We make servo motors and the amplifiers that run them. Customers who build belt-driven machine axes and robots want an AC servo motor with its position sensor built in and a timing pulley already fitted.

1. Output: 750 W at 3000 rpm, with 2.39 N m continuous, 7.17 N m peak and 6000 rpm at most. It must turn evenly at creeping speed.
2. Our amplifier gives three-phase 200 V, 5.2 A continuous and 15.6 A for 3 s. Its sensor port has 5 V and one RS-485 pair.
3. Position: 20 bits a turn. The amplifier must know where the poles stand at switch-on, before the shaft moves.
4. Belt: S8M, 25 mm wide, moving 200 mm a turn.
5. Shaft load: 343 N across at the belt's middle and 98 N along the shaft, either way. Bearings must last 20,000 h at 3000 rpm.
6. Mounting: 80 mm square flange, 70 h7 pilot, four M6 socket-head screws on a 90 mm circle, put in from behind. The shaft end is 19 h6 with a 6 mm key and ends 40 mm from the flange face, so that customers' own pulleys fit.
7. Room, leads excepted: 130 mm behind the flange face and 50 mm before it. On the lead side we have 60 mm from the shaft's axis; elsewhere it stays within the flange's square. Mass at most 3.6 kg.
8. Two leads with plugs, each at least 250 mm long outside the motor.
9. Rooms up to 40 °C, no fan. IP67, except at the shaft's passage and the plugs.
10. The position sensor must come out with screws alone, without opening the motor.
11. 20,000 a year. We have nobody to wind or insert coils by hand, and can pay for one press tool for each core's sheets.

**Design reasoning**

**What the numbers ask**

- The motor must give 2.39 / 5.2 = 0.46 N m per ampere. At 6000 rpm that makes 0.46 × 628 / √3 = 167 V between lines, below the amplifier's 200 V.
- A belt of 8 mm pitch that moves 200 mm a turn needs 25 teeth, on a pitch circle of 63.66 mm. The torque pulls it with 75 N rated and 225 N peak, so the 343 N shaft load governs.

**Decisions**

1. **An extruded body between two die-cast end plates.** The stator needs all the width that an 80 mm square gives. A 75 mm bore leaves 1.7 mm of wall at the corner recesses. A cast body would need draft: 1° over 72.5 mm takes 1.3 mm off that wall. An extrusion has none. The recesses run the full length and leave 0.8 mm round a 10 mm M6 head. Four M4 × 90 screws tie the plates together through the body.

2. **Twelve separate teeth, not a one-piece stator ring.** In a ring, a needle would have to wind through slot mouths about 2.6 mm wide, and its path would cost copper. Single teeth are wound from outside by machine. Each takes 31 turns of 0.85 mm wire, four coils in series to a phase. Copper loss is about 3 × 5.2² × 0.66 Ω = 54 W at 100 °C. Epoxy potting carries this heat to the body.

3. **Stator held by shrink fit, bond and pin.** The ring of teeth is 75.08 mm across. At 120 °C the body grows by about 0.17 mm and drops over it. At a 90 °C running temperature only about 0.02 mm of grip is left, because aluminium grows more than steel. Bonding compound therefore backs the fit, and a 2 mm pin clocks the stator and keeps it from turning.

4. **Ten poles in two staggered rows.** With twelve teeth the torque ripples every 6°, so the second row is turned by 3°. The magnet seats lie 1.5° off the key tongue. One stack, turned over, makes the other row, and one press tool serves both. At 6000 rpm a 6.3 g magnet pulls outward with about 51 N, or 0.2 MPa on its glue. A glass-fibre wrap backs the glue. The running gap is 0.5 mm.

5. **The front bearing is fixed and the rear one floats.** If springs held both, a 98 N push would overcome the 60 N wave washer. A 6204 in the front plate takes thrust both ways, between a ledge and a screwed retainer. The belt runs 39.5 mm before its middle and the bearings are 78 mm apart. The front one carries 343 × 117.5 / 78 = 517 N and the rear 6202 carries 174 N. With 158 N of thrust the 6204's equivalent load is about 605 N. Its life is (12,700 / 605)³ × 10⁶ / (60 × 3000), about 51,000 h.

6. **Shaft of C45.** At the front circlip groove, 19 mm across, bending is 343 × 32.5 / 673 = 17 MPa before the notch raises it. Even tripled, that is about 50 MPa, against some 250 MPa of fatigue strength for C45. The seats are ground. The seal's track must be hardened, which the model doesn't state yet. Three keyways in one line clock pulley, rotor and encoder.

7. **An encoder without bearings of its own.** A housed encoder with a coupling takes some 35 mm. Even right behind the rear bearing's seat, which ends at 98.5 mm, and under a 2 mm cap it would reach 135.5 mm, past the 130 mm limit. Here a glass disc sits on a hub on the motor's own shaft, with an LED below and a detector above. It has 1024 lines, each divided by 1024 from sine and cosine signals, which makes 20 bits. Separate tracks give the pole position at switch-on. A shim sets 0.25 mm between disc and reticle. The housing outgrows the shaft when hot and opens this by about 0.07 mm.

8. **Pulley with staked guide flanges.** It is 62.3 mm over the teeth. The teeth are 28.4 mm wide, which gives the belt 1.7 mm a side. Two M5 set screws are reached through tooth gaps, one on the key and one on the shaft.

9. **Keeping water out and leads in.** The end plates' O-rings have 1.5 mm cord in 1.2 mm of depth, a 20% squeeze. The covers' gaskets go from 1.5 to 1.15 mm, or 23%. On the power lead a crimped ferrule between two ribs of the cover takes a pull. On the encoder lead a rubber collar does so. A lip seal guards the shaft.

**Making 20,000 a year**

- End plates: A380, die-cast with draft and cored pockets, then turned. The front bearing's seat is bored with the plate held on its finished pilot, so that shaft and pilot run true.
- Body: 6063-T6, extruded, sawn, bored for stator and spigots in one chucking, then painted.
- Core sheets: stamped and interlocked in the die. The last sheet of each stack is pierced, which parts stack from stack.
- Tooth insulators, encoder base, cap and lead cover: moulded in PBT-GF30.
- Shaft and encoder hub: turned. Pulley: sawn from toothed bar, turned and broached.
- Retainer and guide flanges: stamped from DC01 and zinc plated.
- Lead bushes and cover gasket: moulded in nitrile. Cap gasket: die-cut.
- Connection board and encoder board: FR4.
- Bought: bearings, seals, magnets, wire, disc, LED, detector, plugs, screws and the hot-surface sign.

**Order of assembly**

1. Fit film and insulators to each tooth, wind it, and fold the film shut.
2. Close the ring of teeth, solder on the connection board, shrink on the body and pot the winding under vacuum.
3. Solder and earth the power lead, and close its cover.
4. Press both rotor stacks on the shaft. Glue and wrap the magnets, balance, then fit the rear bearing.
5. Fit front bearing and retainer to the front plate. Press in the rotor and fit its circlip.
6. Guide the stator over the rotor. Add the rear plate and tie screws, then press in the lip seal.
7. Fit encoder base, shim and hub. Centre the disc under a camera within 0.003 mm, then cure its glue.
8. Screw on the board, record its offset to the poles, plug in its lead and close the cap.
9. Fit key, pulley and set screws, and stick on the hot-surface sign.

To service the encoder, remove the cap and unplug the lead. Unscrewed, the board lifts off the LED's legs, then hub and base come out.

**Check against the brief**

| Need | Verdict |
|---|---|
| 2.39 and 7.17 N m | To be tested. The stator's and rotor's stacks are 50 mm long, from which I estimate 2.6 and 7.8 N m before 0.15 N m of drag at 3000 rpm. Stacks of 46 mm would give 2.4 and 7.2 N m, and drag would leave both short. Even at 50 mm the continuous torque after drag is only 3% over the need, so a sample must confirm the length |
| 6000 rpm | To be tested for torque, and with a cold motor too. The motor gives about 2.6 / 5.2 = 0.50 N m per ampere, which makes 0.50 × 628 / √3 = 181 V hot, but magnets at 20 °C are about a tenth stronger than at 100 °C, which makes nearly 200 V, all that the amplifier has. It must weaken the field there |
| Even turning | To be tested |
| Amplifier supply | To be tested on the amplifier; wound for 5.2 and 15.6 A, with 5 V and RS-485 for the sensor |
| 20 bits, poles known at switch-on | To be tested; the disc has the tracks for both, but they depend on signal quality |
| Belt, 200 mm a turn | Met: 25 teeth |
| Shaft load, 20,000 h | Met for bearing fatigue, about 51,000 h; grease life when hot is still to be worked out, and a grease named for it |
| Flange, pilot, shaft end | Met: 80 mm square, four 7 mm holes on a 90 mm circle, pilot 69.97 to 70.00 mm, shaft 18.987 to 19.000 mm with a 6 mm key, ending at 40 mm; the recesses have no room for 12 mm washers under the M6 heads |
| 130 mm behind, 50 before | Met: 122 mm and 43.5 mm |
| 60 mm on the lead side, flange's square elsewhere | Met: 54 mm, and a body 80 mm square like the flange |
| 3.6 kg | To be weighed; the pieces add up to about 2.8 kg, which makes about 2.9 kg with the leads |
| Leads of 250 mm | Met: about 290 and 300 mm |
| 40 °C room, no fan | To be tested. Copper and drag make 54 + 0.15 × 314 = 101 W, of which the motor's 0.04 m² of skin sheds only about 25 W at 90 °C. The customer's mounting plate must take the rest, and its least size is still to be worked out. I expect over 90 °C at the rear plate, so the encoder uses 125 °C parts. Metal that hot burns a hand, so our manual must call for a guard round the motor as well as the belt, one that lets cooling air through, and the body carries a hot-surface sign. It sits on the lead side, because elsewhere it would stand out of the flange's square |
| IP67 | To be tested |
| Sensor out with screws alone | Met; a new disc needs the centring camera, and a new disc or board a new offset |
| 20,000 a year, no hand winding, one tool per core | Met for winding, by machine on single teeth, and for tools. The rate isn't shown: over 2000 h it is a motor every 6 minutes, so potting and disc centring must be timed |

Weak spots:

- The lead cover hangs on two screws and bends. I estimate that its gasket keeps only 12% of squeeze at the rear corners when hot. Soft rubber is my answer, and it needs a soak test.
- The pin's notch is in every tooth, because one tool makes them all. It thins the yoke to 2.4 mm there, against 3.3 mm for half a tooth's stem. That makes the flux 1.4 times as dense, so a field calculation must show before release what peak torque is left. If it is short, the notch must be shallower.



design.py (build123d, millimetres) builds the pieces and their assembly, and ends with product, the parts list, where each made piece names the folder of its shop programs. Its other words: bodies: what moves as one, the first standing still; joins: how the copies of a body hold; joints: a tree, each at 0 in the pose drawn; cables: drawn only; order: each copy with the way it comes from, and how far; show: about six seconds of the product at work; in_place: wound, tied or threaded where it sits; yearly: how many are made in a year; spec: the ratings, loads, sizes and flows of such a product; drives: what moves each axis; tolerances: datums, sizes and fits that matter, by piece. Part 1 of 2:

FILE: design.py
"""750 W AC servo motor, 80 mm flange, with a 25-tooth timing pulley.

The motor's own z runs along the shaft, from the flange face to the rear; the leads leave toward +x.
"""
import math
from functools import cache

from build123d import *


# ---- Frame
FLANGE, FLANGE_CORNER, EAR = 80, 2.5, 8
FRONT_L, BODY_L, REAR_T, SEAT_H = 19.5, 72.5, 8, 4.5
BODY_Z = FRONT_L
REAR_Z = BODY_Z + BODY_L
CAP_Z = REAR_Z + REAR_T + SEAT_H
PILOT_D, PILOT_H, PILOT_BAND = 69.98, 3, [-0.01, 0.02]  # pilot 70 h7 of the 80 mm servo flange
MOUNT_PCD, MOUNT_HOLE = 90, 7  # four M6 bolts on PCD 90
RECESS, RECESS_R, SHOULDER_R = 14, 5.8, 1.5  # the corner recesses that clear the bolts' heads
TIE_R, TIE_ANGLE, TIE_HOLE, TIE_L = 41.5, 58, 4.5, 90
TIE_THREAD = 10  # tapped through into a pocket
BORE, FRONT_BORE = 75, 74  # the step between them is the stator's shoulder
UNDERCUT = (0.3, 0.8, 2)  # at that shoulder: deep, flat and long
FRONT_SPIGOT, REAR_SPIGOT = (dict(outside=bore - 0.04, groove=bore - 2.4, o_ring=bore - 3, inside=bore - 5.8) for bore in (FRONT_BORE, BORE))
SPIGOT_L, GROOVE_W, GROOVE_AT, ORING_CORD = 3.8, 2, 0.7, 1.5
PIN_D, PIN_HOLE, PIN_DRILL = 2, 1.98, 1.8  # every pin is pressed into a reamed hole
LEAD_IN = 0.4
BODY_EDGE = 0.3  # breaks the body's front edge, which stands proud of the drafted front plate
SIGN_R, SIGN_T, SIGN_Z, SIGN_Y = 12, 0.2, 45, 11.5  # the hot-surface sign, beside the power lead; on the other sides it would stand out of the flange's square
STOCK = 0.5  # on the castings' machined faces
DRAFT, POCKET_DRAFT, CORE_DRAFT, CAST_R = 1, 1.6, 3, 1

# ---- Bearings and seal
SEAL_D, SEAL_OD, SEAL_W = 20, 35, 6
SEAL_Z = -PILOT_H
FRONT_BEARING = dict(bore=20, outside=47, width=14, inner=28.6, ball=7.9)  # 6204, the fixed bearing
REAR_BEARING = dict(bore=15, outside=35, width=11, inner=21.4, ball=6)  # 6202, floating
FRONT_BEARING_Z = FRONT_L - FRONT_BEARING["width"]
REAR_BEARING_Z = 85
REAR_SEAT_D, REAR_SEAT_BAND = REAR_BEARING["outside"] + 0.02, [-0.011, 0.005]  # G6, so that the wave washer can slide the ring
LEDGE_D, RELIEF_D, RELIEF = 31, 41, 0.5
RETAINER_T, RETAINER_OD, RETAINER_R = 3, 66, 28
HUB_FACE = FRONT_L - 0.15  # below the outer ring, so that the retainer bears on the ring
SINK_D, SINK_H = 6.72, 1.86  # head of ISO 10642 M3
RETAINER_THREAD, RETAINER_DRILL = 7, 9
WAVE_OD, WAVE_ID, WAVE_T, WAVE_H = 34.6, 29, 0.4, 1.7  # 3 free: 60 N of preload
REAR_SEAT_END = REAR_BEARING_Z + REAR_BEARING["width"] + WAVE_H - REAR_Z
FRONT_CLIP = dict(t=1.2, lug=4, back=2.6, hole=2, wide=4, groove=19, gap=3.6)  # DIN 471 20 x 1.2
REAR_CLIP = dict(t=1, lug=3.6, back=2.2, hole=1.7, wide=3.4, groove=14.3, gap=3.3)  # DIN 471 15 x 1
CLIP_PLAY = 0.1

# ---- Coring of the end plates
FRONT_HUB_D, FRONT_RIB, BOSS_D = 53.6, 3, 5.6
INNER_FLOOR, PILOT_FLOOR, LOBE_FLOOR = 0.5, 2.5, 15
PILOT_POCKET = (20.5, 26.5)  # from radius to radius
FRONT_POCKETS = [[(38.2, 6), (38.2, 24.5), (27.6, 24.5)], [(38, 6.8), (38, 18), (31.6, 18)]]  # in the shoulders: the whole of one, and its end beside a tie screw
REAR_POCKETS = [[(38.5, 8.5), (38.5, 24.3), (30.4, 24.3)], [(8.5, 38.5), (18.3, 38.5), (18.3, 33.5)]]
REAR_HUB_D, REAR_WEB, ENCODER_BOSS, SHAFT_WAY = 41, 4.5, 4.4, 17
REAR_VAULT = (25, 28)  # under the cap's seat, from radius to radius
TIE_LEAD, CAP_LEAD = (2.8, 8), (2.4, 6)  # cored leads of tapped holes, across and deep

# ---- Stator: 12 teeth of 31 turns in star, 0.5 N m/A when hot
TEETH, STACK_Z, STACK_L = 12, 29.8, 50  # the die stacks to this height within half a sheet
SHEET, PUNCH_R = 0.5, 0.3
SHEETS = round(STACK_L / SHEET)
TOOTH_PITCH = 360 / TEETH
STATOR_OD, STATOR_BORE = BORE + 0.08, 47  # the body is shrunk on at 120 C and closes the ring of teeth
STEM_W, SHOE_W, SHOE_X, YOKE_X = 6.6, 9.6, 24.6, 33
TONGUE_R, TONGUE_AT = 0.8, 35.7
TOOTH_DIMPLE_D, TOOTH_DIMPLES = 1.5, [(26.5, 0), (32, 0)]
DIMPLE_TIGHT = 0.02
NOTCH_W, NOTCH_X = 2.2, 36.6  # in the back of each tooth; a pin in the body enters one, clocks the stator and keeps it from turning
STATOR_PIN_L, STATOR_PIN_X, STATOR_PIN_Z = 3, 36.75, 72
PEG_D, PEG_HOLE, PEG_L, PEG_X = 1.6, 1.7, 1.5, 35.2
LINER_T, LINER_OVER, LINER_LAP = 0.2, 2, 3  # 2.2 of creepage from wire to iron at the stack's ends
CROWN_H, CROWN_R, CHEEK_H, CHEEK_T, CHEEK_W, CHEEK_R, FOOT_X = 2.5, 0.5, 6, 1.1, (10.4, 14.4), 3, 36.6
WIRE_D = 0.85
COIL_BUILD = [(SHOE_X + LINER_T, 2.6), (27, 3.4), (YOKE_X - LINER_T, 3.4)]  # x and thickness of the winding: layers of 8, 8, 8 and 7 turns
TAIL_X, TAIL_Y, TAIL_HOLE = 30.8, 3.2, 1.2
MANDREL_D, RESIN_COVER, RESIN_END_D, RESIN_STEP = 46.9, 0.6, 67.4, 1.8
RING_Z = STACK_Z + STACK_L + CHEEK_H
RING_OD, RING_ID, RING_T = 71, 46, 1.2
RING_NOTCH_W, RING_NOTCH_X, ROUTER_R = 6, 30.4, 0.5  # the phase cores rise through it, clear of the rear plate's spigot
PHASE_R, PHASE_STEP, PHASE_HOLE = 26, 11.5, 1.4

# ---- Rotor: 10 poles in two staggered rows
POLES, CORE_OD, CORE_FLAT, CORE_BORE, MAGNET_PLAY = 10, 42.2, 19, 22, 0.15
MAGNET_W, MAGNET_T, MAGNET_EDGE, MAGNET_L = 11.1, 3.7, 1.45, STACK_L / 2
STAGGER = 180 / math.lcm(TEETH, POLES)  # half a cogging period
CORE_SHEET = 1  # the flux in the core is steady, so that plain sheet will do
CORE_DIMPLE_D, CORE_DIMPLE_R = 2, 15
END_SLOT_L, END_CLEAR_D = 2.6, 2.3  # in a pack's end sheet
CORE_KEY_W, CORE_KEY_X, CORE_KEY_PLAY = 4, 10.1, 0.05  # a tongue in each sheet's bore
WRAP_D = 46  # running gap 0.5
PUTTY_D, PUTTY_H, PUTTY_R = 4.6, 1.6, 16.3

# ---- Shaft
SHAFT_D, SHAFT_OUT, SHAFT_BAND = 18.99, 40, [-0.003, 0.01]  # shaft end 19 h6
SEAT_TIGHT = 0.01  # bearing seats between k5 and m5
KNURL_TIGHT = 0.06
SEAL_CONE = (-5, -3.5)
COLLAR_D, NECK_D = 26, 20
REAR_SEAT_Z, STUB_D, STUB_END = 98.5, 7.99, 104.5
CORE_KEYWAY_X, CORE_KEYWAY = 9.8, (STACK_Z - 0.2, STACK_Z + STACK_L + 2.5)  # its floor, and the centres of its ends
STUB_KEYWAY_W, STUB_KEYWAY_X, STUB_KEYWAY = PIN_D + 0.02, 2.9, (102.6, STUB_END + 0.5)  # for the pin of the encoder's hub
END_THREAD, END_DRILL, STUB_THREAD, STUB_DRILL = 12, 16, 7, 9
KEY_W, KEY_L, KEY_DEPTH, KEY_Z, HUB_KEY_DEPTH = 6, 25, 3.5, -24.5, 2.8  # DIN 6885 A 6 x 6 x 25

# ---- Pulley: ISO 13050 S8M, for a belt 25 wide
PULLEY_TEETH, BELT_PITCH, PITCH_LINE = 25, 8, 0.686
PULLEY_OD = PULLEY_TEETH * BELT_PITCH / math.pi - 2 * PITCH_LINE
GAP_W, GAP_DEPTH, GAP_FLANK, TIP_R, ROOT_R = 5.2, 2.83, 5.3, 0.75, 0.4
PULLEY_Z, PULLEY_W, TEETH_W, PULLEY_BORE = -27, 33, 28.4, 19
GUIDE_OD, GUIDE_ID, GUIDE_T, GUIDE_FLAT, GUIDE_FLARE = 68, 54, 1.5, 62.5, 10
GUIDE_SEAT = GUIDE_ID - 0.1
STAKE_LIP, STAKE_W = 0.6, 1.6
SET_SCREW_L, SET_SCREW_ANGLE = 12, 7 * 360 / PULLEY_TEETH
KEY_ANGLE = 45

# ---- Encoder
ROOM_D, ROOM_Z = 45.1, 100.7
BASE_D, BASE_H, BASE_WALL, BASE_FLOOR, BASE_BOSS, BASE_WAY = 45, 9.9, 1.5, 1.2, 5.6, 16
BASE_ROOT_R, BASE_BLEND_R, BASE_EDGE_R = 0.7, 1, 0.6  # floor to wall, boss to wall, and outside, where the sleeves' holes leave room for no more
ENCODER_R, ENCODER_ANGLE, ENCODER_HOLE = 20, 60, 2.2
ENCODER_THREAD, ENCODER_DRILL = 5.2, 6.6
SPACER_D, SPACER_H, SPACER_HOLE, SPACER_GRIP = 3.2, 10, 3.16, 2.8  # brass sleeves stand proud of the base and take the screws' force
DOWEL_R, DOWEL_ANGLES, DOWEL_L, DOWEL_IN, DOWEL_DRILL = 19.6, (115, 275), 16, 3.5, 4.6  # two dowels locate base and board
DOWEL_BOSS_Z, BASE_DOWEL_HOLE, BOARD_DOWEL_HOLE = 1, 2.1, 2.05
ENCODER_Z, BOARD_T, BOARD_WAY = ROOM_Z + SPACER_H, 1.6, 6.5  # the hub's screw passes the board's middle
ENCODER_TURN = -120  # the socket lies a third of a turn from the spout, which gives the cores slack to lift the cap
DETECTOR_W, DETECTOR_T, RETICLE_W, RETICLE_T = 4, 0.9, 3.6, 0.55
READ_GAP, SHIM_T = 0.25, 0.3  # from reticle to disc; the shim under the hub is picked from 0.1 to 0.5 to set it
HUB_D, HUB_H, HUB_TABLE, HUB_WEB, HUB_WELL, HUB_PIN_Z, HUB_PIN_L = 14, 8, 17, 2, 6.5, 2, 4
HUB_Z = ENCODER_Z - DETECTOR_T - RETICLE_T - READ_GAP - HUB_H
HUB_FLOOR = STUB_END + SHIM_T - HUB_Z
DISC_D, DISC_ID, DISC_T, DISC_PLAY = 30, 10, 1, 0.2  # the play is the room in which its pattern is centred
TRACK_R, LED_ANGLE = 12.5, 90
LED_D, LED_RIM, LED_CAN, LED_H, LED_Z, LED_LEG, LED_PITCH, LED_LEG_R = 4.7, 5.4, 4, 5.1, 1.7, 0.45, 2.54, 18.5  # TO-46 can with a lens
LED_SOCKET_D, LED_SOCKET_RIM, LED_SOCKET_L, LED_HOLE = 1.35, (1.8, 0.4), 3.2, 1.4
SOCKET_X, SOCKET_PITCH, SOCKET_H = 13, 1.25, 2.2

# ---- Cap
CAP_D, CAP_H, CAP_WALL, CAP_BASE, CAP_EDGE = 54, 17.5, 2, 3, 2.5
CAP_SCREW_R, CAP_SCREW_ANGLE, CAP_EAR_R = 33, 120, 3.5
CAP_RING_D, CAP_SIDE = 61, 13  # the base is a ring with four straight sides, each of which runs out into an ear
CAP_THREAD, CAP_DRILL = 5.2, 6.4
CAP_SPIGOT_D, CAP_SPIGOT_H = 49.7, 2.5
GASKET_OD, GASKET_ID, GASKET_T, GASKET_ROOM, GASKET_RECESS = 54.8, 50.8, 1.5, 1.15, 56.4
SPOUT_Z, SPOUT_R, SPOUT_X, SPOUT_BORE = 9.5, 5.8, 31.5, 8.6
BUSH_COLLAR_D, BUSH_COLLAR_T, BUSH_COLLAR_X = 10.6, 1.2, 24.15
SIGNAL_D, SIGNAL_CORE_D = 6, 0.9
SQUEEZE = 0.35  # of the rubber bushes, a side; bushes and gaskets are drawn at their free size

# ---- Power lead and its cover
POWER_D, CORE_D = 7.2, 1.7
COVER_Z, COVER_ENDS = 80.5, (-12, 10)  # its datum, and its ends from there
COVER_W, COVER_BASE, COVER_WALL, COVER_SCREW_X, COVER_SCREW_Y, COVER_EAR_R = 18, 3, 1.5, -2.5, 15, 3.5
COVER_THREAD, COVER_DRILL = 3.75, 4.5  # blind, so that no water follows the screws
COVER_GASKET_W, COVER_CHANNEL = 14, 15.2
COVER_SHORE = 40  # Shore A of the gasket and the bush under the cover: soft, so that they bend it little
HOOD_W, HOOD_H, HOOD_END, NECK_H, BOX_FROM, BOX_H = 13, (11, 12.3), -1.5, 10.8, 1, 14
BOX_EDGE, WING_H, WING_WALL, WING_SPAN = 1.8, 4.9, 1.25, 41  # a low step on each side of the box
GATE_PAD_W, GATE_PAD_H, GATE_PAD_SLOPE = 6, 3.8, 15  # a flat on the rear wall, where the gate lies clear of the gasket
LEAD_H, TUNNEL_R, BUSH_SEAT_R, POWER_BUSH_L, BUSH_PLAY, COVER_RIB = 5.3, 4.2, 4.7, 4, 0.35, 1.2
FERRULE_D, FERRULE_BORE, FERRULE_L, FERRULE_PLAY = 8.4, 6.6, 2.5, 0.15  # as crimped, 0.3 into the jacket
WIRE_Z, WIRE_SLOT, SLEEVE_WALL, SLEEVE_L, SLEEVE_STEP = 86.7, (8, 4.2), 0.9, 3.6, 2.45
EARTH_Y, EARTH_THROUGH, EARTH_WINDOW = 16, 7, (14, 6)  # the earth screw stands under one step, where the body's wall is 6 thick
LUG_T, LUG_D, LUG_BARREL, LUG_NECK, LUG_REACH = 0.75, 5.7, 3.3, 4.2, 9

# ---- Plugs
POWER_PLUG, POWER_PLUG_AT, POWER_PLUG_TURN = (19.6, 9.6), (-33.5, 22), -97
SIGNAL_PLUG_AT, SIGNAL_PLUG_TURN, SIGNAL_PLUG_ROLL = (-94, -170), 104, 22
PLUG_NOSE, PLUG_NECK, PLUG_HOOD = (8, 12, 10), (12, 15, 14), (19, 20, 18)  # each long, wide, high
PLUG_SCREW, PLUG_SCREW_D, PLUG_SEAM = (5, -4), 4, 0.3

TAP_DRILL = {2: 1.6, 3: 2.5, 4: 3.3, 5: 4.2, 6: 5}
CLEAR = {3: 3.4}
WASHER_T = 0.5
TIE_WASHER, EARTH_WASHER = dict(outside=7.6, inside=4.1, t=0.9), dict(outside=5.6, inside=3.1, t=1)  # DIN 127 B, DIN 7980
UP = (Align.CENTER, Align.CENTER, Align.MIN)


def polar(r, angle):
    return r * math.cos(math.radians(angle)), r * math.sin(math.radians(angle))


def ring_of(r, count, start=0):
    return [polar(r, start + k * 360 / count) for k in range(count)]


def lean(height, angle=CORE_DRAFT):
    return height * math.tan(math.radians(angle))


TIES = ring_of(TIE_R, 4, TIE_ANGLE)
MOUNTS = ring_of(MOUNT_PCD / 2, 4, 45)
RETAINER_SCREWS = ring_of(RETAINER_R, 4, 45)
CAP_SCREWS = ring_of(CAP_SCREW_R, 4, CAP_SCREW_ANGLE)
ENCODER_SCREWS = ring_of(ENCODER_R, 3, ENCODER_ANGLE)
DOWELS = [polar(DOWEL_R, angle) for angle in DOWEL_ANGLES]
PLATE_DOWELS = [polar(DOWEL_R, angle + ENCODER_TURN) for angle in DOWEL_ANGLES]
CORE_DIMPLES = ring_of(CORE_DIMPLE_R, POLES // 2, 360 / POLES)
(END_HOLE, END_SLOT), END_CLEAR = CORE_DIMPLES[1::2], CORE_DIMPLES[::2]
COVER_SCREWS = [(COVER_SCREW_X, side * COVER_SCREW_Y) for side in (-1, 1)]
BUSH_SEAT_X = COVER_ENDS[0] + COVER_WALL
FERRULE_X = BUSH_SEAT_X + POWER_BUSH_L + 2 * BUSH_PLAY + COVER_RIB + FERRULE_PLAY
WING_X = (BOX_FROM + COVER_ENDS[1]) / 2
TOOTH_ANGLES = [(k + 0.5) * TOOTH_PITCH for k in range(TEETH)]
PHASE_PADS = [polar(PHASE_R, k * PHASE_STEP) for k in (1, 0, -1)]  # U, V, W
TAILS = [[(Rot(0, 0, a) * Pos(TAIL_X, side * TAIL_Y)).position for side in (-1, 1)] for a in TOOTH_ANGLES]
LED_LEGS = [(Rot(0, 0, LED_ANGLE) * Pos(LED_LEG_R, side * LED_PITCH / 2)).position for side in (-1, 1)]


def turned(points, rounds=(), radius=CAST_R):
    """A solid of revolution about z through (r, z) points; the corners listed in rounds are filleted."""
    with BuildPart() as solid:
        with BuildSketch(Plane.XZ) as profile:
            Polygon(*points, align=None)
            if rounds:
                fillet([v for v in profile.vertices() if any(math.dist((v.X, v.Y), points[k]) < 1e-6 for k in rounds)], radius)
        revolve(axis=Axis.Z)
    return solid.part


def drafted(outline, start, end, angle):
    """A prism on an outline from z = start to z = end, which narrows on the way by its draft."""
    way = (0, 0, math.copysign(1, end - start))
    with BuildPart() as prism:
        extrude(Pos(0, 0, start) * outline, amount=abs(end - start), dir=way)
        draft([f for f in prism.faces() if abs(f.normal_at().Z) < 0.5], Plane((0, 0, start), z_dir=way), angle)
    return prism.part


def blind(d, deep, drill_d, drill):
    """A drilled hole that runs from z = 0 down, and is opened to d so deep."""
    r = drill_d / 2
    return turned([(0, 0), (d / 2, 0), (d / 2, -deep), (r, -deep), (r, -drill), (0, -drill - lean(r, 20))])


def tapped(d, thread, drill):
    return blind(d, thread, TAP_DRILL[d], drill)


def core_pin(d, deep):
    """A tapered pin of the die that reaches from z = 0 down."""
    return turned([(0, 0), (d / 2, 0), (d / 2 - lean(deep, 1.2), -deep), (0, -deep)])


def spigot_cut(face, way, spigot):
    """What the lathe takes from round an end plate's spigot: the seam face, the O-ring's groove and the lead-in."""
    r, g, inside = spigot["outside"] / 2, spigot["groove"] / 2, spigot["inside"] / 2
    steps = [(FLANGE, 0), (r, 0), (r, GROOVE_AT), (g, GROOVE_AT), (g, GROOVE_AT + GROOVE_W), (r, GROOVE_AT + GROOVE_W), (r, SPIGOT_L - LEAD_IN),
             (r - LEAD_IN, SPIGOT_L), (inside - 1, SPIGOT_L), (inside - 1, SPIGOT_L + 1), (FLANGE, SPIGOT_L + 1)]
    return turned([(x, face + way * z) for x, z in steps])


def frame_outline():
    """The square with its four corner recesses, which the body and both end plates share."""
    with BuildSketch() as outline:
        Rectangle(FLANGE, FLANGE)
        with GridLocations(FLANGE, FLANGE, 2, 2):
            RectangleRounded(2 * RECESS, 2 * RECESS, RECESS_R, mode=Mode.SUBTRACT)
        fillet([v for v in outline.vertices() if max(abs(v.X), abs(v.Y)) > FLANGE / 2 - 0.01], SHOULDER_R)
    return outline.sketch


def cap_outline():
    """The cap's base and its seat on the rear plate."""
    x, y = polar(CAP_SCREW_R, CAP_SCREW_ANGLE)
    with BuildSketch() as outline:
        Circle(CAP_RING_D / 2)
        with PolarLocations(0, 4):
            with Locations((x - CAP_EAR_R, 0)):
                RectangleRounded(CAP_SIDE - x + CAP_EAR_R, y + CAP_EAR_R, CAP_EAR_R, align=(Align.MIN, Align.MIN))
        fillet([v for v in outline.vertices() if abs(math.hypot(v.X, v.Y) - CAP_RING_D / 2) < 0.01], CAST_R)
    return outline.sketch


def inner_pocket():
    """One of the front plate's four pockets between hub and wall; the ribs between them carry the retainer's bosses."""
    with BuildSketch() as mouth:
        Circle(FRONT_SPIGOT["inside"] / 2)
        Circle(FRONT_HUB_D / 2 - STOCK, mode=Mode.SUBTRACT)
        with Locations(Rot(0, 0, -45) * Pos(FRONT_RIB / 2, FRONT_RIB / 2)):
            Rectangle(FLANGE, FLANGE, align=(Align.MIN, Align.MIN), mode=Mode.INTERSECT)
        with Locations(*RETAINER_SCREWS):
            Circle(BOSS_D / 2, mode=Mode.SUBTRACT)
        fillet(mouth.vertices(), 1.4 * CAST_R)
    with BuildPart() as core:
        add(drafted(mouth.sketch, FRONT_L + STOCK, INNER_FLOOR, POCKET_DRAFT))
        fillet(core.edges().group_by(Axis.Z)[0], 0.7 * CAST_R)
    return core.part


def lobe_pocket(corners, floor, angle):
    """A cored pocket in a shoulder of the frame, from the parting face."""
    with BuildSketch() as mouth:
        Polygon(*corners, align=None)
        fillet(mouth.vertices(), 1.2 * CAST_R)
    return drafted(mouth.sketch, -STOCK, floor, angle)


# ---------------------------------------------------------------- Frame
@cache
def front_casting():
    """The front plate as it leaves the die, which parts at the flange face."""
    seam, top, nose = FRONT_L + STOCK, FRONT_L + SPIGOT_L + STOCK, -PILOT_H - STOCK
    seat, seal, ledge = FRONT_BEARING["outside"] / 2 - STOCK, SEAL_OD / 2 - STOCK, SEAL_Z + SEAL_W - STOCK
    with BuildPart() as casting:
        with BuildSketch(mode=Mode.PRIVATE) as square:
            RectangleRounded(FLANGE, FLANGE, FLANGE_CORNER)
        add(drafted(square.sketch, -STOCK, EAR, DRAFT))
        add(drafted(frame_outline(), -STOCK, seam, DRAFT))
        spigot, inside = FRONT_SPIGOT["outside"] / 2 + STOCK, FRONT_SPIGOT["inside"] / 2
        add(turned([(inside, seam), (spigot + lean(SPIGOT_L), seam), (spigot, top), (inside + lean(SPIGOT_L), top)]))
        add(turned([(0, nose), (PILOT_D / 2 + STOCK, nose), (PILOT_D / 2 + STOCK + lean(PILOT_H), -STOCK), (0, -STOCK)]))
        # Cored out from both sides, to a folded web with four ribs
        with PolarLocations(0, 4):
            add(inner_pocket(), mode=Mode.SUBTRACT)
        inner, outer = PILOT_POCKET
        add(turned([(inner, nose), (outer, nose), (outer - 2, PILOT_FLOOR), (inner + 0.5, PILOT_FLOOR)], [2, 3]), mode=Mode.SUBTRACT)
        beside_tie = [lobe_pocket(corners, floor, DRAFT).mirror(Plane.XZ) for corners, floor in ((FRONT_POCKETS[0], FRONT_L - TIE_THREAD), (FRONT_POCKETS[1], LOBE_FLOOR))]
        with PolarLocations(0, 4):
            add([lobe_pocket(FRONT_POCKETS[0], LOBE_FLOOR, DRAFT), *beside_tie], mode=Mode.SUBTRACT)
        deep = FRONT_BEARING_Z + STOCK
        add(turned([(0, seam), (seat, seam), (seat - lean(seam - deep, 2.6), deep), (0, deep)], [2]), mode=Mode.SUBTRACT)
        add(turned([(0, nose), (seal, nose), (seal - lean(ledge - nose, 3.6), ledge), (0, ledge)], [2]), mode=Mode.SUBTRACT)
        with Locations(*[(x, y, seam) for x, y in TIES]):
            add(core_pin(*TIE_LEAD), mode=Mode.SUBTRACT)
        with Locations(*[(x, y, -STOCK) for x, y in MOUNTS]):
            Cone(MOUNT_HOLE / 2 - 0.45, MOUNT_HOLE / 2 - 0.27, EAR + STOCK, align=UP, mode=Mode.SUBTRACT)
    return casting.part


@cache
def make_front_plate():
    seat, seal, ledge = FRONT_BEARING["outside"] / 2, SEAL_OD / 2, SEAL_Z + SEAL_W
    pilot, relief, inside = PILOT_D / 2, FRONT_BEARING_Z - RELIEF, FRONT_SPIGOT["inside"] / 2
    with BuildPart() as plate:
        add(front_casting())
        # Flange face, pilot, and the seats of seal and bearing
        add(turned([(FLANGE, 0), (pilot, 0), (pilot, LEAD_IN - PILOT_H), (pilot - LEAD_IN, -PILOT_H), (seal + LEAD_IN, -PILOT_H), (seal, 2 * LEAD_IN - PILOT_H), (seal, ledge),
                    (LEDGE_D / 2, ledge), (LEDGE_D / 2, relief), (RELIEF_D / 2, relief), (RELIEF_D / 2, FRONT_BEARING_Z), (seat, FRONT_BEARING_Z), (seat, HUB_FACE - LEAD_IN),
                    (seat + LEAD_IN, HUB_FACE), (inside, HUB_FACE), (inside, FRONT_L + 1), (0, FRONT_L + 1), (0, -PILOT_H - 1), (FLANGE, -PILOT_H - 1)]), mode=Mode.SUBTRACT)
        add(spigot_cut(FRONT_L, 1, FRONT_SPIGOT), mode=Mode.SUBTRACT)
        with Locations(*MOUNTS):
            Cylinder(MOUNT_HOLE / 2, EAR, align=UP, mode=Mode.SUBTRACT)
        with Locations(*[(x, y, FRONT_L - TIE_THREAD) for x, y in TIES]):
            Cylinder(4 / 2, TIE_THREAD, align=UP, mode=Mode.SUBTRACT)
        with Locations(*[(x, y, HUB_FACE) for x, y in RETAINER_SCREWS]):
            add(tapped(3, RETAINER_THREAD, RETAINER_DRILL), mode=Mode.SUBTRACT)
    return plate.part


def body_bore():
    """The bore as (radius, z), from the rear: the stator's seat, an undercut, the shoulder and the front spigot's seat"""
    r, front, shoulder = BORE / 2, FRONT_BORE / 2, STACK_Z - BODY_Z
    deep, flat, long = UNDERCUT
    return [(r + LEAD_IN, BODY_L), (r, BODY_L - 2 * LEAD_IN), (r, shoulder + long), (r + deep, shoulder + flat), (r + deep, shoulder), (front, shoulder), (front, 2 * LEAD_IN), (front + LEAD_IN, 0)]


@cache
def make_body():
    side = Plane.YZ.offset(FLANGE / 2)
    with BuildPart() as body:
        with BuildSketch():
            add(frame_outline())
            with Locations(*TIES):
                Circle(TIE_HOLE / 2, mode=Mode.SUBTRACT)
        extrude(amount=BODY_L)
        chamfer(body.faces().sort_by(Axis.Z)[0].outer_wire().edges(), BODY_EDGE)
        add(turned([(0, BODY_L), *body_bore(), (0, 0)]), mode=Mode.SUBTRACT)
        # Under the lead cover: the way of the phase cores, the stator's pin and the earth screw, whose seat is kept free of paint
        with BuildSketch(side):
            with Locations((0, WIRE_Z - BODY_Z)):
                SlotOverall(*WIRE_SLOT)
            with Locations((-NOTCH_W / 2, STATOR_PIN_Z - BODY_Z)):
                Circle(PIN_HOLE / 2)
            with Locations((EARTH_Y, COVER_Z + WING_X - BODY_Z)):
                Circle(3 / 2)
        extrude(amount=-EARTH_THROUGH, mode=Mode.SUBTRACT)
        with Locations(*[side.location * Pos(y, COVER_Z + x - BODY_Z) for x, y in COVER_SCREWS]):
            add(tapped(3, COVER_THREAD, COVER_DRILL), mode=Mode.SUBTRACT)
    return body.part


@cache
def rear_casting():
    """The rear plate as it leaves the die, which parts at the seam face."""
    seat_top, hub_end = REAR_T + SEAT_H + STOCK, REAR_BEARING_Z - REAR_Z - STOCK
    spigot, inside, nose = REAR_SPIGOT["outside"] / 2 + STOCK, REAR_SPIGOT["inside"] / 2, -SPIGOT_L - STOCK
    seat, floor, room, room_floor = REAR_SEAT_D / 2 - STOCK, REAR_SEAT_END - STOCK, ROOM_D / 2 - STOCK, ROOM_Z - REAR_Z + STOCK
    top, hub = seat_top + CAP_SPIGOT_H, REAR_HUB_D / 2
    # Hollow round the bearing's hub, with bosses for the encoder's screws and dowels
    with BuildPart() as hollow:
        add(turned([(hub - lean(1), hub_end - 1), (hub + lean(REAR_WEB - hub_end), REAR_WEB), *((r, REAR_T) for r in REAR_VAULT), (REAR_VAULT[1] + 1.5, REAR_WEB),
                    (inside - lean(REAR_WEB + 1), REAR_WEB), (inside + lean(-hub_end), hub_end - 1)], range(1, 6)))
        for places, start in ((ENCODER_SCREWS, hub_end - 1), (PLATE_DOWELS, DOWEL_BOSS_Z)):
            with Locations(*[(x, y, start) for x, y in places]):
                Cone(ENCODER_BOSS / 2, ENCODER_BOSS / 2 + lean(top - start, 2), top - start, align=UP, mode=Mode.SUBTRACT)
    with BuildPart() as casting:
        add(drafted(frame_outline(), -STOCK, REAR_T, 1.7))
        add(drafted(cap_outline(), REAR_T, seat_top, 2.2))
        add(turned([(0, seat_top), (CAP_SPIGOT_D / 2 + STOCK + lean(CAP_SPIGOT_H), seat_top), (CAP_SPIGOT_D / 2 + STOCK, top), (0, top)]))
        add(turned([(0, hub_end), (hub + 4, hub_end), (hub + 4, nose), (spigot, nose), (spigot + lean(SPIGOT_L), -STOCK), (0, -STOCK)]))
        add(hollow.part, mode=Mode.SUBTRACT)
        add(turned([(0, hub_end), (seat, hub_end), (seat - lean(floor - hub_end, 2.8), floor), (0, floor)], [2]), mode=Mode.SUBTRACT)
        add(turned([(0, top), (room, top), (room - lean(top - room_floor, 4.2), room_floor), (0, room_floor)], [2]), mode=Mode.SUBTRACT)
        # Cored holes keep the shoulders and bosses from being thick
        with Locations(*[(x, y, -STOCK) for x, y in TIES]):
            Cone(TIE_HOLE / 2 - 0.5, TIE_HOLE / 2 - 0.27, REAR_T + STOCK, align=UP, mode=Mode.SUBTRACT)
        with PolarLocations(0, 4):
            add([lobe_pocket(corners, REAR_WEB, CORE_DRAFT) for corners in REAR_POCKETS], mode=Mode.SUBTRACT)
        with Locations(*[(x, y, seat_top) for x, y in CAP_SCREWS]):
            add(core_pin(*CAP_LEAD), mode=Mode.SUBTRACT)
    return casting.part


@cache
def make_rear_plate():
    seat, hub_end, room, room_floor = REAR_SEAT_D / 2, REAR_BEARING_Z - REAR_Z, ROOM_D / 2, ROOM_Z - REAR_Z
    face, spigot = REAR_T + SEAT_H, CAP_SPIGOT_D / 2
    top = face + CAP_SPIGOT_H
    with BuildPart() as plate:
        add(rear_casting())
        add(spigot_cut(0, -1, REAR_SPIGOT), mode=Mode.SUBTRACT)
        # The bearing's seat, the encoder's room and the cap's spigot
        add(turned([(0, hub_end - 1), (room, hub_end - 1), (room, hub_end), (seat + LEAD_IN, hub_end), (seat, hub_end + LEAD_IN), (seat, REAR_SEAT_END), (SHAFT_WAY / 2, REAR_SEAT_END),
                    (SHAFT_WAY / 2, room_floor), (room, room_floor), (room, top - LEAD_IN), (room + LEAD_IN, top), (spigot - LEAD_IN, top), (spigot, top - LEAD_IN),
                    (spigot, face), (FLANGE, face), (FLANGE, top + 1), (0, top + 1)]), mode=Mode.SUBTRACT)
        with Locations(*TIES):
            Cylinder(TIE_HOLE / 2, REAR_T, align=UP, mode=Mode.SUBTRACT)
        with Locations(*[(x, y, face) for x, y in CAP_SCREWS]):
            add(tapped(3, CAP_THREAD, CAP_DRILL), mode=Mode.SUBTRACT)
        with Locations(*[(x, y, room_floor) for x, y in ENCODER_SCREWS]):
            add(tapped(2, ENCODER_THREAD, ENCODER_DRILL), mode=Mode.SUBTRACT)
        with Locations(*[(x, y, room_floor) for x, y in PLATE_DOWELS]):
            add(blind(PIN_HOLE, DOWEL_DRILL - 0.1, PIN_DRILL, DOWEL_DRILL), mode=Mode.SUBTRACT)
    return plate.part


def make_retainer():
    """Clamps the front bearing's outer ring; its screws are sunk to keep clear of the winding, and tightened to 0.5 N m"""
    with BuildPart() as retainer:
        with BuildSketch():
            Circle(RETAINER_OD / 2)
            Circle(RELIEF_D / 2, mode=Mode.SUBTRACT)
        extrude(amount=RETAINER_T)
        with Locations(*[(x, y, RETAINER_T) for x, y in RETAINER_SCREWS]):
            CounterSinkHole(CLEAR[3] / 2, SINK_D / 2, counter_sink_angle=90)
    return retainer.part


# ---------------------------------------------------------------- Stator
def tooth_outline():
    """One tooth with its piece of the yoke."""
    half = TOOTH_PITCH / 2
    with BuildSketch() as tooth:
        Polygon((0, 0), polar(BORE, -half), polar(BORE, half), align=None)
        Circle(STATOR_OD / 2, mode=Mode.INTERSECT)
        Rectangle(2 * YOKE_X, BORE, mode=Mode.SUBTRACT)
        Rectangle(YOKE_X, STEM_W, align=(Align.MIN, Align.CENTER))
        Rectangle(SHOE_X, SHOE_W, align=(Align.MIN, Align.CENTER))
        Circle(STATOR_BORE / 2, mode=Mode.SUBTRACT)
        fillet([v for v in tooth.vertices() if min(abs(abs(v.Y) - w / 2) for w in (STEM_W, SHOE_W)) < 0.01], PUNCH_R)
    return tooth.sketch


def lamination(blank, t, dimples, d, last=False):
    """One sheet of a pack that the die stacks: half-sheared pegs are pressed into the pits of the next sheet. The last sheet is pierced instead, which parts pack from pack."""
    with BuildPart() as sheet:
        extrude(blank, amount=t, dir=(0, 0, 1))
        with Locations(*dimples):
            Cylinder(d / 2, t if last else t / 2, align=UP, mode=Mode.SUBTRACT)
            if not last:
                with Locations((0, 0, t)):
                    Cylinder((d + DIMPLE_TIGHT) / 2, t / 2, align=UP)
    return sheet.part


@cache
def tooth_blank():
    """A tongue on one side keys into the neighbour's groove."""
    with BuildSketch() as blank:
        add(tooth_outline())
        with Locations(Rot(0, 0, TOOTH_PITCH / 2)):
            with Locations((TONGUE_AT, 0)):
                Circle(TONGUE_R)
            with Locations((NOTCH_X, 0)):
                RectangleRounded(NOTCH_W, 2 * NOTCH_W, PUNCH_R, align=(Align.MIN, Align.CENTER), mode=Mode.SUBTRACT)
        with Locations(polar(TONGUE_AT, -TOOTH_PITCH / 2)):
            Circle(TONGUE_R, mode=Mode.SUBTRACT)
        with Locations((PEG_X, 0)):
            Circle(PEG_HOLE / 2, mode=Mode.SUBTRACT)
    return blank.sketch


def make_stator_lamination():
    return lamination(tooth_blank(), SHEET, TOOTH_DIMPLES, TOOTH_DIMPLE_D)


def make_stator_end_lamination():
    return lamination(tooth_blank(), SHEET, TOOTH_DIMPLES, TOOTH_DIMPLE_D, last=True)


@cache
def make_insulator():
    """Caps one end of a tooth: a crown that lifts the wire over the liners' ends, between two cheeks, and a peg in the stack."""
    with BuildPart() as insulator:
        with BuildSketch():
            with Locations((SHOE_X - CHEEK_T / 2, 0)):
                Rectangle(CHEEK_T, CHEEK_W[0])
            with Locations((YOKE_X + CHEEK_T / 2, 0)):
                Rectangle(CHEEK_T, CHEEK_W[1])
        extrude(amount=CHEEK_H, taper=DRAFT)
        fillet(insulator.edges().filter_by(Axis.X).group_by(Axis.Z)[-1], CHEEK_R)
        with BuildSketch(Plane.YZ.offset(SHOE_X - CHEEK_T / 2)) as crown:
            Trapezoid(STEM_W, CROWN_H, 90 - DRAFT, align=(Align.CENTER, Align.MIN))
            fillet(crown.vertices().group_by(Axis.Y)[-1], CROWN_R)
        extrude(amount=YOKE_X - SHOE_X + CHEEK_T)
        with BuildSketch():
            with Locations((YOKE_X + CHEEK_T / 2, 0)):
                Rectangle(FOOT_X - YOKE_X - CHEEK_T / 2, STEM_W, align=(Align.MIN, Align.CENTER))
        extrude(amount=CHEEK_T, taper=DRAFT)
        with BuildSketch():
            with Locations((PEG_X, 0)):
                Circle(PEG_D / 2)
        extrude(amount=PEG_L, dir=(0, 0, -1), taper=DRAFT)
    return insulator.part


@cache
def make_slot_liner():
    """Polyester film all round one side of a coil: along shoe, stem and yoke, and in two flaps that are folded over the wound coil, lap, and part it from its neighbour."""
    def flap(x, layers):
        return x, lean(x, TOOTH_PITCH / 2) - layers * LINER_T / math.cos(math.radians(TOOTH_PITCH / 2))

    stem, inner, outer = STEM_W / 2, SHOE_X + LINER_T, YOKE_X - LINER_T
    with BuildPart() as liner:
        with BuildSketch() as film:
            Polygon((SHOE_X, stem), (YOKE_X, stem), flap(YOKE_X, 0), flap(SHOE_X, 0), align=None)
            fillet(film.vertices(), PUNCH_R)
            Polygon((inner, stem + LINER_T), (outer, stem + LINER_T), flap(outer, 2), flap(outer - LINER_LAP, 2), flap(outer - LINER_LAP, 1), flap(inner, 1), align=None, mode=Mode.SUBTRACT)
        extrude(amount=STACK_L / 2 + LINER_OVER, both=True)
    return liner.part


@cache
def make_coil():
    """Layer-wound on one tooth, with both ends brought up to the connection board."""
    wide, window = STEM_W + 2 * LINER_T, STACK_L + 2 * CROWN_H
    with BuildPart() as coil:
        for x, thick in COIL_BUILD:
            with BuildSketch(Plane.YZ.offset(x)):
                RectangleRounded(wide + 2 * thick, window + 2 * thick, thick + CROWN_R)
        loft(ruled=True)
        with BuildSketch(Plane.YZ):
            RectangleRounded(wide, window, CROWN_R)
        extrude(amount=BORE, mode=Mode.SUBTRACT)
        with Locations(*[(TAIL_X, side * TAIL_Y, window / 2 + 1) for side in (-1, 1)]):
            Cylinder(WIRE_D / 2, CHEEK_H + RING_T - CROWN_H - 0.3, align=UP)
    return coil.part


def on_tooth(k):
    """The middle of tooth k."""
    return Pos(0, 0, STACK_Z + STACK_L / 2) * Rot(0, 0, TOOTH_ANGLES[k])


TOOTH_ENDS = [Rot(180, 0, 0) * Pos(0, 0, STACK_L / 2), Pos(0, 0, STACK_L / 2)]
TOOTH_SIDES = [Rot(turn, 0, 0) for turn in (0, 180)]


def make_potting():
    """The resin that is cast round a mandrel under vacuum: it fills the slots, covers the coils' ends and leads their heat to the body."""
    end, half = STACK_L / 2 + CHEEK_H, TOOTH_PITCH / 2
    inside, rim, rear, front = MANDREL_D / 2, RESIN_END_D / 2, BORE / 2, FRONT_BORE / 2
    with BuildPart() as sector:
        with BuildSketch(Plane.XZ.rotated((0, 0, -half))):
            Polygon((inside, end), (rim, end), (rim, end - RESIN_STEP), (rear, end - RESIN_STEP), (rear, 0), (front, 0), (front, -end), (rim, -end),
                    (rim, -end - RESIN_COVER), (inside, -end - RESIN_COVER), align=None)
        revolve(axis=Axis.Z, revolution_arc=TOOTH_PITCH)
        with BuildSketch():
            add(tooth_outline())
            Circle(STATOR_BORE / 2)
        extrude(amount=STACK_L / 2, both=True, mode=Mode.SUBTRACT)
        for piece in (make_coil(), *[face * make_insulator() for face in TOOTH_ENDS], *[side * make_slot_liner() for side in TOOTH_SIDES]):
            add(piece, mode=Mode.SUBTRACT)
    with BuildPart() as potting:
        with PolarLocations(0, TEETH, TOOTH_ANGLES[0]):
            add(sector.solids().sort_by(SortBy.VOLUME)[-1])
    return potting.part


def make_connection_board():
    with BuildPart() as board:
        with BuildSketch():
            Circle(RING_OD / 2)
            Circle(RING_ID / 2, mode=Mode.SUBTRACT)
            with Locations((RING_NOTCH_X, 0)):
                RectangleRounded(RING_OD, RING_NOTCH_W, ROUTER_R, align=(Align.MIN, Align.CENTER), mode=Mode.SUBTRACT)
            with Locations(*[tail for pair in TAILS for tail in pair]):
                Circle(TAIL_HOLE / 2, mode=Mode.SUBTRACT)
            with Locations(*PHASE_PADS):
                Circle(PHASE_HOLE / 2, mode=Mode.SUBTRACT)
        extrude(amount=RING_T)
    return board.part


# ---------------------------------------------------------------- Rotor
def shaft_steps():
    """The shaft's outline as (radius, z), from the pulley's end."""
    front, rear, core = (FRONT_BEARING["bore"] + SEAT_TIGHT) / 2, (REAR_BEARING["bore"] + SEAT_TIGHT) / 2, (CORE_BORE + KNURL_TIGHT) / 2
    end, c = STACK_Z + STACK_L, LEAD_IN
    return [(SHAFT_D / 2 - 2 * c, -SHAFT_OUT), (SHAFT_D / 2, 2 * c - SHAFT_OUT), (SHAFT_D / 2, SEAL_CONE[0]), (front, SEAL_CONE[1]), (front, FRONT_L),
            (COLLAR_D / 2 - c, FRONT_L), (COLLAR_D / 2, FRONT_L + c), (COLLAR_D / 2, STACK_Z), (core, STACK_Z), (core, end), (NECK_D / 2, end + 3),
            (NECK_D / 2, REAR_BEARING_Z), (rear, REAR_BEARING_Z), (rear, REAR_SEAT_Z - c), (rear - c, REAR_SEAT_Z), (STUB_D / 2, REAR_SEAT_Z),
            (STUB_D / 2, STUB_END - c), (STUB_D / 2 - c, STUB_END)]


CLIP_GROOVES = [(FRONT_CLIP, FRONT_BEARING_Z - FRONT_CLIP["t"] - CLIP_PLAY), (REAR_CLIP, REAR_BEARING_Z + REAR_BEARING["width"])]
KEY_SEAT = Plane(origin=(SHAFT_D / 2 - KEY_DEPTH, 0, KEY_Z), x_dir=(0, 0, 1), z_dir=(1, 0, 0))
KEYWAYS = [(CORE_KEY_W, CORE_KEYWAY_X, CORE_KEYWAY), (STUB_KEYWAY_W, STUB_KEYWAY_X, STUB_KEYWAY)]


def make_shaft():
    with BuildPart() as shaft:
        add(turned([(0, -SHAFT_OUT), *shaft_steps(), (0, STUB_END)]))
        for clip, z in CLIP_GROOVES:
            with BuildSketch(Plane.XY.offset(z)):
                Circle(COLLAR_D / 2)
                Circle(clip["groove"] / 2, mode=Mode.SUBTRACT)
            extrude(amount=clip["t"] + CLIP_PLAY, mode=Mode.SUBTRACT)
        with BuildSketch(KEY_SEAT):
            SlotOverall(KEY_L, KEY_W)
        extrude(amount=KEY_W, mode=Mode.SUBTRACT)
        # Two more keyways in line with it clock the rotor's packs and the encoder's hub
        for wide, floor, (start, end) in KEYWAYS:
            with BuildSketch(Plane.YZ.offset(floor)), Locations((0, (start + end) / 2)):
                SlotCenterToCenter(end - start, wide, rotation=90)
            extrude(amount=KEY_W, mode=Mode.SUBTRACT)
        with Locations(Location((0, 0, -SHAFT_OUT), (180, 0, 0))):
            add(tapped(6, END_THREAD, END_DRILL), mode=Mode.SUBTRACT)
        with Locations((0, 0, STUB_END)):
            add(tapped(3, STUB_THREAD, STUB_DRILL), mode=Mode.SUBTRACT)
    return shaft.part


def magnet_outline():
    """A loaf on one flat of the core: its thin edges lessen cogging."""
    edge = CORE_FLAT + MAGNET_EDGE
    with BuildSketch() as outline:
        with BuildLine():
            Polyline((edge, MAGNET_W / 2), (CORE_FLAT, MAGNET_W / 2), (CORE_FLAT, -MAGNET_W / 2), (edge, -MAGNET_W / 2))
            ThreePointArc((edge, -MAGNET_W / 2), (CORE_FLAT + MAGNET_T, 0), (edge, MAGNET_W / 2))
        make_face()
    return outline.sketch


@cache
def rotor_blank():
    """Ten flat seats; the ribs between them space the magnets while their glue sets. The seats lie half the stagger off the tongue, so that a pack turned over makes the other row."""
    with BuildSketch() as blank:
        Circle(CORE_OD / 2)
        with PolarLocations(CORE_FLAT, POLES, STAGGER / 2):
            Rectangle(MAGNET_T, MAGNET_W + MAGNET_PLAY, align=(Align.MIN, Align.CENTER), mode=Mode.SUBTRACT)
        Circle(CORE_BORE / 2, mode=Mode.SUBTRACT)
        with Locations((CORE_KEY_X, 0)):
            RectangleRounded(CORE_KEY_W, CORE_KEY_W - CORE_KEY_PLAY, PUNCH_R, align=(Align.MIN, Align.CENTER))
    return blank.sketch


def make_rotor_lamination():
    return lamination(rotor_blank(), CORE_SHEET, CORE_DIMPLES, CORE_DIMPLE_D)


def make_rotor_end_lamination():
    """Parts pack from pack. One peg is pressed into a round hole and one into a slot that points at it; the other three have room."""
    with BuildPart() as sheet:
        with BuildSketch():
            add(rotor_blank())
            with Locations(END_HOLE):
                Circle(CORE_DIMPLE_D / 2, mode=Mode.SUBTRACT)
            with Locations(END_SLOT):
                SlotOverall(END_SLOT_L, CORE_DIMPLE_D, rotation=90, mode=Mode.SUBTRACT)
            with Locations(*END_CLEAR):
                Circle(END_CLEAR_D / 2, mode=Mode.SUBTRACT)
        extrude(amount=CORE_SHEET)
    return sheet.part


def make_magnet():
    with BuildPart() as magnet:
        extrude(magnet_outline(), amount=MAGNET_L, dir=(0, 0, 1))
    return magnet.part

def make_wrap():
    """Glass roving wound wet over one row of magnets; the resin fills the valleys between them."""
    with BuildPart() as wrap:
        with BuildSketch():
            Circle(WRAP_D / 2)
            Circle(CORE_OD / 2, mode=Mode.SUBTRACT)
            with PolarLocations(0, POLES):
                add(magnet_outline(), mode=Mode.SUBTRACT)
        extrude(amount=MAGNET_L)
    return wrap.part


def make_balance_putty():
    with BuildPart() as dab:
        Cylinder(PUTTY_D / 2, PUTTY_H, align=UP)
        fillet(dab.edges().group_by(Axis.Z)[-1], PUTTY_H - 0.2)
    return dab.part


# ---------------------------------------------------------------- Pulley
@cache
def pulley_outline():
    """The section of the toothed bar, with a tooth gap on +x."""
    tip = PULLEY_OD / 2
    with BuildSketch() as gap:
        with Locations((tip + PITCH_LINE, GAP_W / 2)):
            Circle(GAP_FLANK)
        with Locations((tip + PITCH_LINE, -GAP_W / 2)):
            Circle(GAP_FLANK, mode=Mode.INTERSECT)
        Rectangle(2 * (tip - GAP_DEPTH), tip, mode=Mode.SUBTRACT)
        fillet(gap.vertices().group_by(Axis.X)[0], ROOT_R)
    with BuildSketch() as outline:
        Circle(tip)
        with PolarLocations(0, PULLEY_TEETH):
            add(gap.sketch, mode=Mode.SUBTRACT)
        fillet([v for v in outline.vertices() if math.hypot(v.X, v.Y) > tip - 0.01], TIP_R)
    return outline.sketch


@cache
def pulley_blank():
    """The pulley before its guide flanges are staked on."""
    r, end = PULLEY_BORE / 2, PULLEY_W / 2
    with BuildPart() as pulley:
        extrude(pulley_outline(), amount=TEETH_W / 2, both=True)
        Cylinder(GUIDE_SEAT / 2, PULLEY_W)
        add(turned([(0, -end), (r + LEAD_IN, -end), (r, LEAD_IN - end), (r, end - LEAD_IN), (r + LEAD_IN, end), (0, end)]), mode=Mode.SUBTRACT)
        Box(r + HUB_KEY_DEPTH, KEY_W, PULLEY_W, align=(Align.MIN, Align.CENTER, Align.CENTER), mode=Mode.SUBTRACT)
        for angle in (0, SET_SCREW_ANGLE):
            with Locations(Rot(0, 0, angle) * Rot(0, 90, 0)):
                Cylinder(5 / 2, PULLEY_OD, align=UP, mode=Mode.SUBTRACT)
    return pulley.part


def make_pulley():
    r, face, end = GUIDE_SEAT / 2, TEETH_W / 2 + GUIDE_T, PULLEY_W / 2
    dent = 2 * STAKE_LIP * (end - face) / STAKE_W  # the ring punch moves as much metal as the lip holds
    with BuildPart() as pulley:
        add(pulley_blank())
        with Locations(Rot(0, 0, 0), Rot(180, 0, 0)):
            add(turned([(r, face), (r + STAKE_LIP, face), (r + STAKE_LIP, end), (r, end)]))
            add(turned([(r - 0.2, end), (r - 0.2 - STAKE_W / 2, end - dent), (r - 0.2 - STAKE_W, end)]), mode=Mode.SUBTRACT)
    return pulley.part


def guide_profile(inner, outer):
    """A guide flange's section from radius to radius: flat on the teeth, then flared away from the belt."""
    knee = GUIDE_FLAT / 2
    rise = lean(outer - knee, GUIDE_FLARE)
    return [(inner, 0), (knee, 0), (outer, rise), (outer, rise + GUIDE_T / math.cos(math.radians(GUIDE_FLARE))), (knee - lean(GUIDE_T, GUIDE_FLARE / 2), GUIDE_T), (inner, GUIDE_T)]


def make_guide_flange():
    with BuildPart() as flange:
        with BuildSketch(Plane.XZ) as profile:
            Polygon(*guide_profile(GUIDE_ID / 2, GUIDE_OD / 2), align=None)
            for k, radius in ((1, 4 * GUIDE_T), (4, 3 * GUIDE_T)):
                fillet(profile.vertices().sort_by_distance(guide_profile(GUIDE_ID / 2, GUIDE_OD / 2)[k])[0], radius)
        revolve(axis=Axis.Z)
    return flange.part


# ---------------------------------------------------------------- Encoder
def make_encoder_hub():
    """Its cross pin enters the keyway in the shaft's stub."""
    table, bore, pilot, c = HUB_H - DISC_T, round(STUB_D) / 2, (DISC_ID - DISC_PLAY) / 2, 0.3
    with BuildPart() as hub:
        add(turned([(bore + c, 0), (HUB_D / 2, 0), (HUB_D / 2, table - 1.5), (HUB_TABLE / 2, table - 1.5), (HUB_TABLE / 2, table), (pilot, table), (pilot, HUB_H - c), (pilot - c, HUB_H),
                    (HUB_WELL / 2, HUB_H), (HUB_WELL / 2, HUB_FLOOR + HUB_WEB), (CLEAR[3] / 2, HUB_FLOOR + HUB_WEB), (CLEAR[3] / 2, HUB_FLOOR), (bore, HUB_FLOOR), (bore, c)]))
        with BuildSketch(Plane.YZ), Locations((0, HUB_PIN_Z)):
            Circle(PIN_HOLE / 2)
        extrude(amount=HUB_D, mode=Mode.SUBTRACT)
    return hub.part


@cache
def encoder_base_room():
    """What the mould's core forms: the disc's room round three bosses, the LED's cup and a rib that holds its legs at their pitch, and the holes."""
    with BuildPart() as cup:
        with Locations((TRACK_R, 0, BASE_FLOOR)):
            Cone(LED_RIM / 2 + 1.2, LED_RIM / 2 + 1.15, 2.6, align=UP)
        with Locations((TRACK_R, 0, LED_Z)):
            Cone(LED_RIM / 2 + 0.03, LED_RIM / 2 + 0.06, 2.5, align=UP, mode=Mode.SUBTRACT)
        with Locations((TRACK_R - 2 * LED_LEG, 0, BASE_FLOOR)):
            Box(LED_RIM, LED_PITCH + LED_LEG + 0.2, LED_H, align=(Align.MIN, Align.CENTER, Align.MIN), mode=Mode.SUBTRACT)
        with BuildSketch(Plane.XY.offset(BASE_FLOOR)), Locations((LED_LEG_R - 1, 0)):
            Rectangle(BASE_D / 2 - LED_LEG_R, LED_PITCH - LED_LEG - 0.05, align=(Align.MIN, Align.CENTER))
        extrude(amount=LED_H, taper=0.6)
    with BuildPart() as room:
        with BuildSketch(mode=Mode.PRIVATE) as mouth:
            Circle(BASE_D / 2 - BASE_WALL)
            with Locations(*ENCODER_SCREWS):
                Circle(BASE_BOSS / 2, mode=Mode.SUBTRACT)
            fillet([v for v in mouth.vertices() if any(math.dist((v.X, v.Y), p) < BASE_BOSS / 2 + 0.01 for p in ENCODER_SCREWS) and math.hypot(v.X, v.Y) > ENCODER_R], BASE_BLEND_R)
        add(drafted(mouth.sketch, BASE_H, BASE_FLOOR, 0.6))
        fillet(room.edges().group_by(Axis.Z)[0], BASE_ROOT_R)
        with Locations(Rot(0, 0, LED_ANGLE)):
            add(cup.part, mode=Mode.SUBTRACT)
        Cone(BASE_WAY / 2, BASE_WAY / 2 + 0.05, BASE_FLOOR, align=UP)
        with Locations(*ENCODER_SCREWS):
            Cylinder(SPACER_HOLE / 2, SPACER_GRIP, align=UP)
            with Locations((0, 0, SPACER_GRIP)):
                Cone(SPACER_D / 2 + 0.05, SPACER_D / 2 + 0.05 + lean(BASE_H - SPACER_GRIP, DRAFT), BASE_H - SPACER_GRIP, align=UP)
        with Locations(*DOWELS):
            Cylinder(BASE_DOWEL_HOLE / 2, BASE_FLOOR + BASE_ROOT_R, align=UP)
    return room.part


def encoder_base_skin():
    return turned([(0, 0), (BASE_D / 2 - lean(BASE_H, 0.6), 0), (BASE_D / 2, BASE_H), (0, BASE_H)], [1], BASE_EDGE_R)


def make_encoder_base():
    """Holds the LED under the disc and the board's sleeves, and keeps dust off the disc."""
    with BuildPart() as base:
        add(encoder_base_skin())
        add(encoder_base_room(), mode=Mode.SUBTRACT)
    return base.part


def make_led():
    """A point source behind a collimating lens: its 2 degrees of spread blur a line's shadow by 0.009 of the 0.077 pitch. Its legs lie on the base's floor and rise outside the disc."""
    low, reach, lens = BASE_FLOOR - LED_Z + LED_LEG / 2, LED_LEG_R - TRACK_R, LED_D / 2 - 0.3
    with BuildPart() as led:
        with BuildSketch(Plane.XZ):
            with BuildLine():
                Polyline((0, LED_H), (0, 0), (LED_RIM / 2, 0), (LED_RIM / 2, 0.3), (LED_D / 2, 0.3), (LED_D / 2, LED_CAN), (lens, LED_CAN))
                TangentArc((0, LED_H), (lens, LED_CAN), tangent=(1, 0))
            make_face()
        revolve(axis=Axis.Z)
        with Locations((0, -LED_PITCH / 2, low), (0, LED_PITCH / 2, low)):
            Cylinder(LED_LEG / 2, -low, align=UP)
            with Locations((reach / 2, 0)):
                Box(reach + LED_LEG + 0.1, LED_LEG + 0.05, LED_LEG)
            with Locations((reach, 0)):
                Cylinder(LED_LEG / 2, SPACER_H + BOARD_T - LED_Z - low, align=UP)
    return led.part


def make_led_socket():
    """Soldered in the board; it grips one leg of the LED, and lets go when the board is lifted."""
    r, grip, (rim, high) = LED_SOCKET_D / 2, LED_LEG / 2 - 0.02, LED_SOCKET_RIM
    with BuildPart() as socket:
        add(turned([(r - 0.1, -high), (rim / 2, -high), (rim / 2, 0), (r, 0), (r, LED_SOCKET_L - high), (0, LED_SOCKET_L - high), (0, BOARD_T + high), (grip, BOARD_T + high), (grip, 0)]))
    return socket.part


def make_chip(wide, thick):
    with BuildPart() as chip:
        Box(wide, wide, thick, align=UP)
    return chip.part


def make_encoder_board():
    with BuildPart() as board:
        with BuildSketch():
            Circle(BASE_D / 2)
            Circle(BOARD_WAY / 2, mode=Mode.SUBTRACT)
            for places, d in ((ENCODER_SCREWS, ENCODER_HOLE), (DOWELS, BOARD_DOWEL_HOLE), (LED_LEGS, LED_HOLE)):
                with Locations(*places):
                    Circle(d / 2, mode=Mode.SUBTRACT)
        extrude(amount=BOARD_T)
    return board.part


# ---------------------------------------------------------------- Cap and lead exits
SPOUT = Plane(origin=(SPOUT_X, 0, SPOUT_Z), x_dir=(0, 1, 0), z_dir=(-1, 0, 0))


def arch(r, centre):
    """A round top on drafted sides, as seen along a lead."""
    with BuildSketch() as outline:
        with Locations((0, centre)):
            Circle(r)
            Rectangle(4 * r, 2 * r, align=(Align.CENTER, Align.MAX), mode=Mode.SUBTRACT)
        Trapezoid(2 * (r + lean(centre, DRAFT)), centre, 90 - DRAFT, align=(Align.CENTER, Align.MIN))
    return outline.sketch


@cache
def cap_skin():
    with BuildPart() as skin:
        # The spout of the encoder lead
        extrude(Plane.YZ * arch(SPOUT_R, SPOUT_Z), amount=SPOUT_X + 1, dir=(1, 0, 0))
        split(bisect_by=Plane(SPOUT.origin, z_dir=(-1, 0, -lean(1, DRAFT))))
        add(drafted(cap_outline(), 0, CAP_BASE, DRAFT))
        add(turned([(0, 0), (CAP_D / 2, 0), (CAP_D / 2 - lean(CAP_H, DRAFT), CAP_H), (0, CAP_H)], [2], CAP_EDGE))
    return skin.part


def cap_room():
    r, high = CAP_D / 2 - CAP_WALL, CAP_H - CAP_WALL
    with BuildPart() as room:
        recess = [(GASKET_RECESS / 2, 0), (GASKET_RECESS / 2 - lean(GASKET_ROOM), GASKET_ROOM), (r, GASKET_ROOM)]  # for the gasket
        add(turned([(0, 0), *recess, (r - lean(high, DRAFT), high), (0, high)], [4], CAP_EDGE - CAP_WALL + 0.3))
        with Locations(*CAP_SCREWS):
            Cone(CLEAR[3] / 2 + lean(CAP_BASE, DRAFT), CLEAR[3] / 2, CAP_BASE, align=UP)
    return room.part


def spout_bore():
    """The bush's seat, which a side core forms."""
    r, deep = SPOUT_BORE / 2, SPOUT_X - CAP_D / 2 + 2 * CAP_WALL
    return SPOUT.location * turned([(0, -1), (r + lean(deep + 1, DRAFT / 2), -1), (r, deep), (0, deep)])


def make_cap():
    with BuildPart() as cap:
        add(cap_skin())
        add(cap_room(), mode=Mode.SUBTRACT)
        add(spout_bore(), mode=Mode.SUBTRACT)
    return cap.part
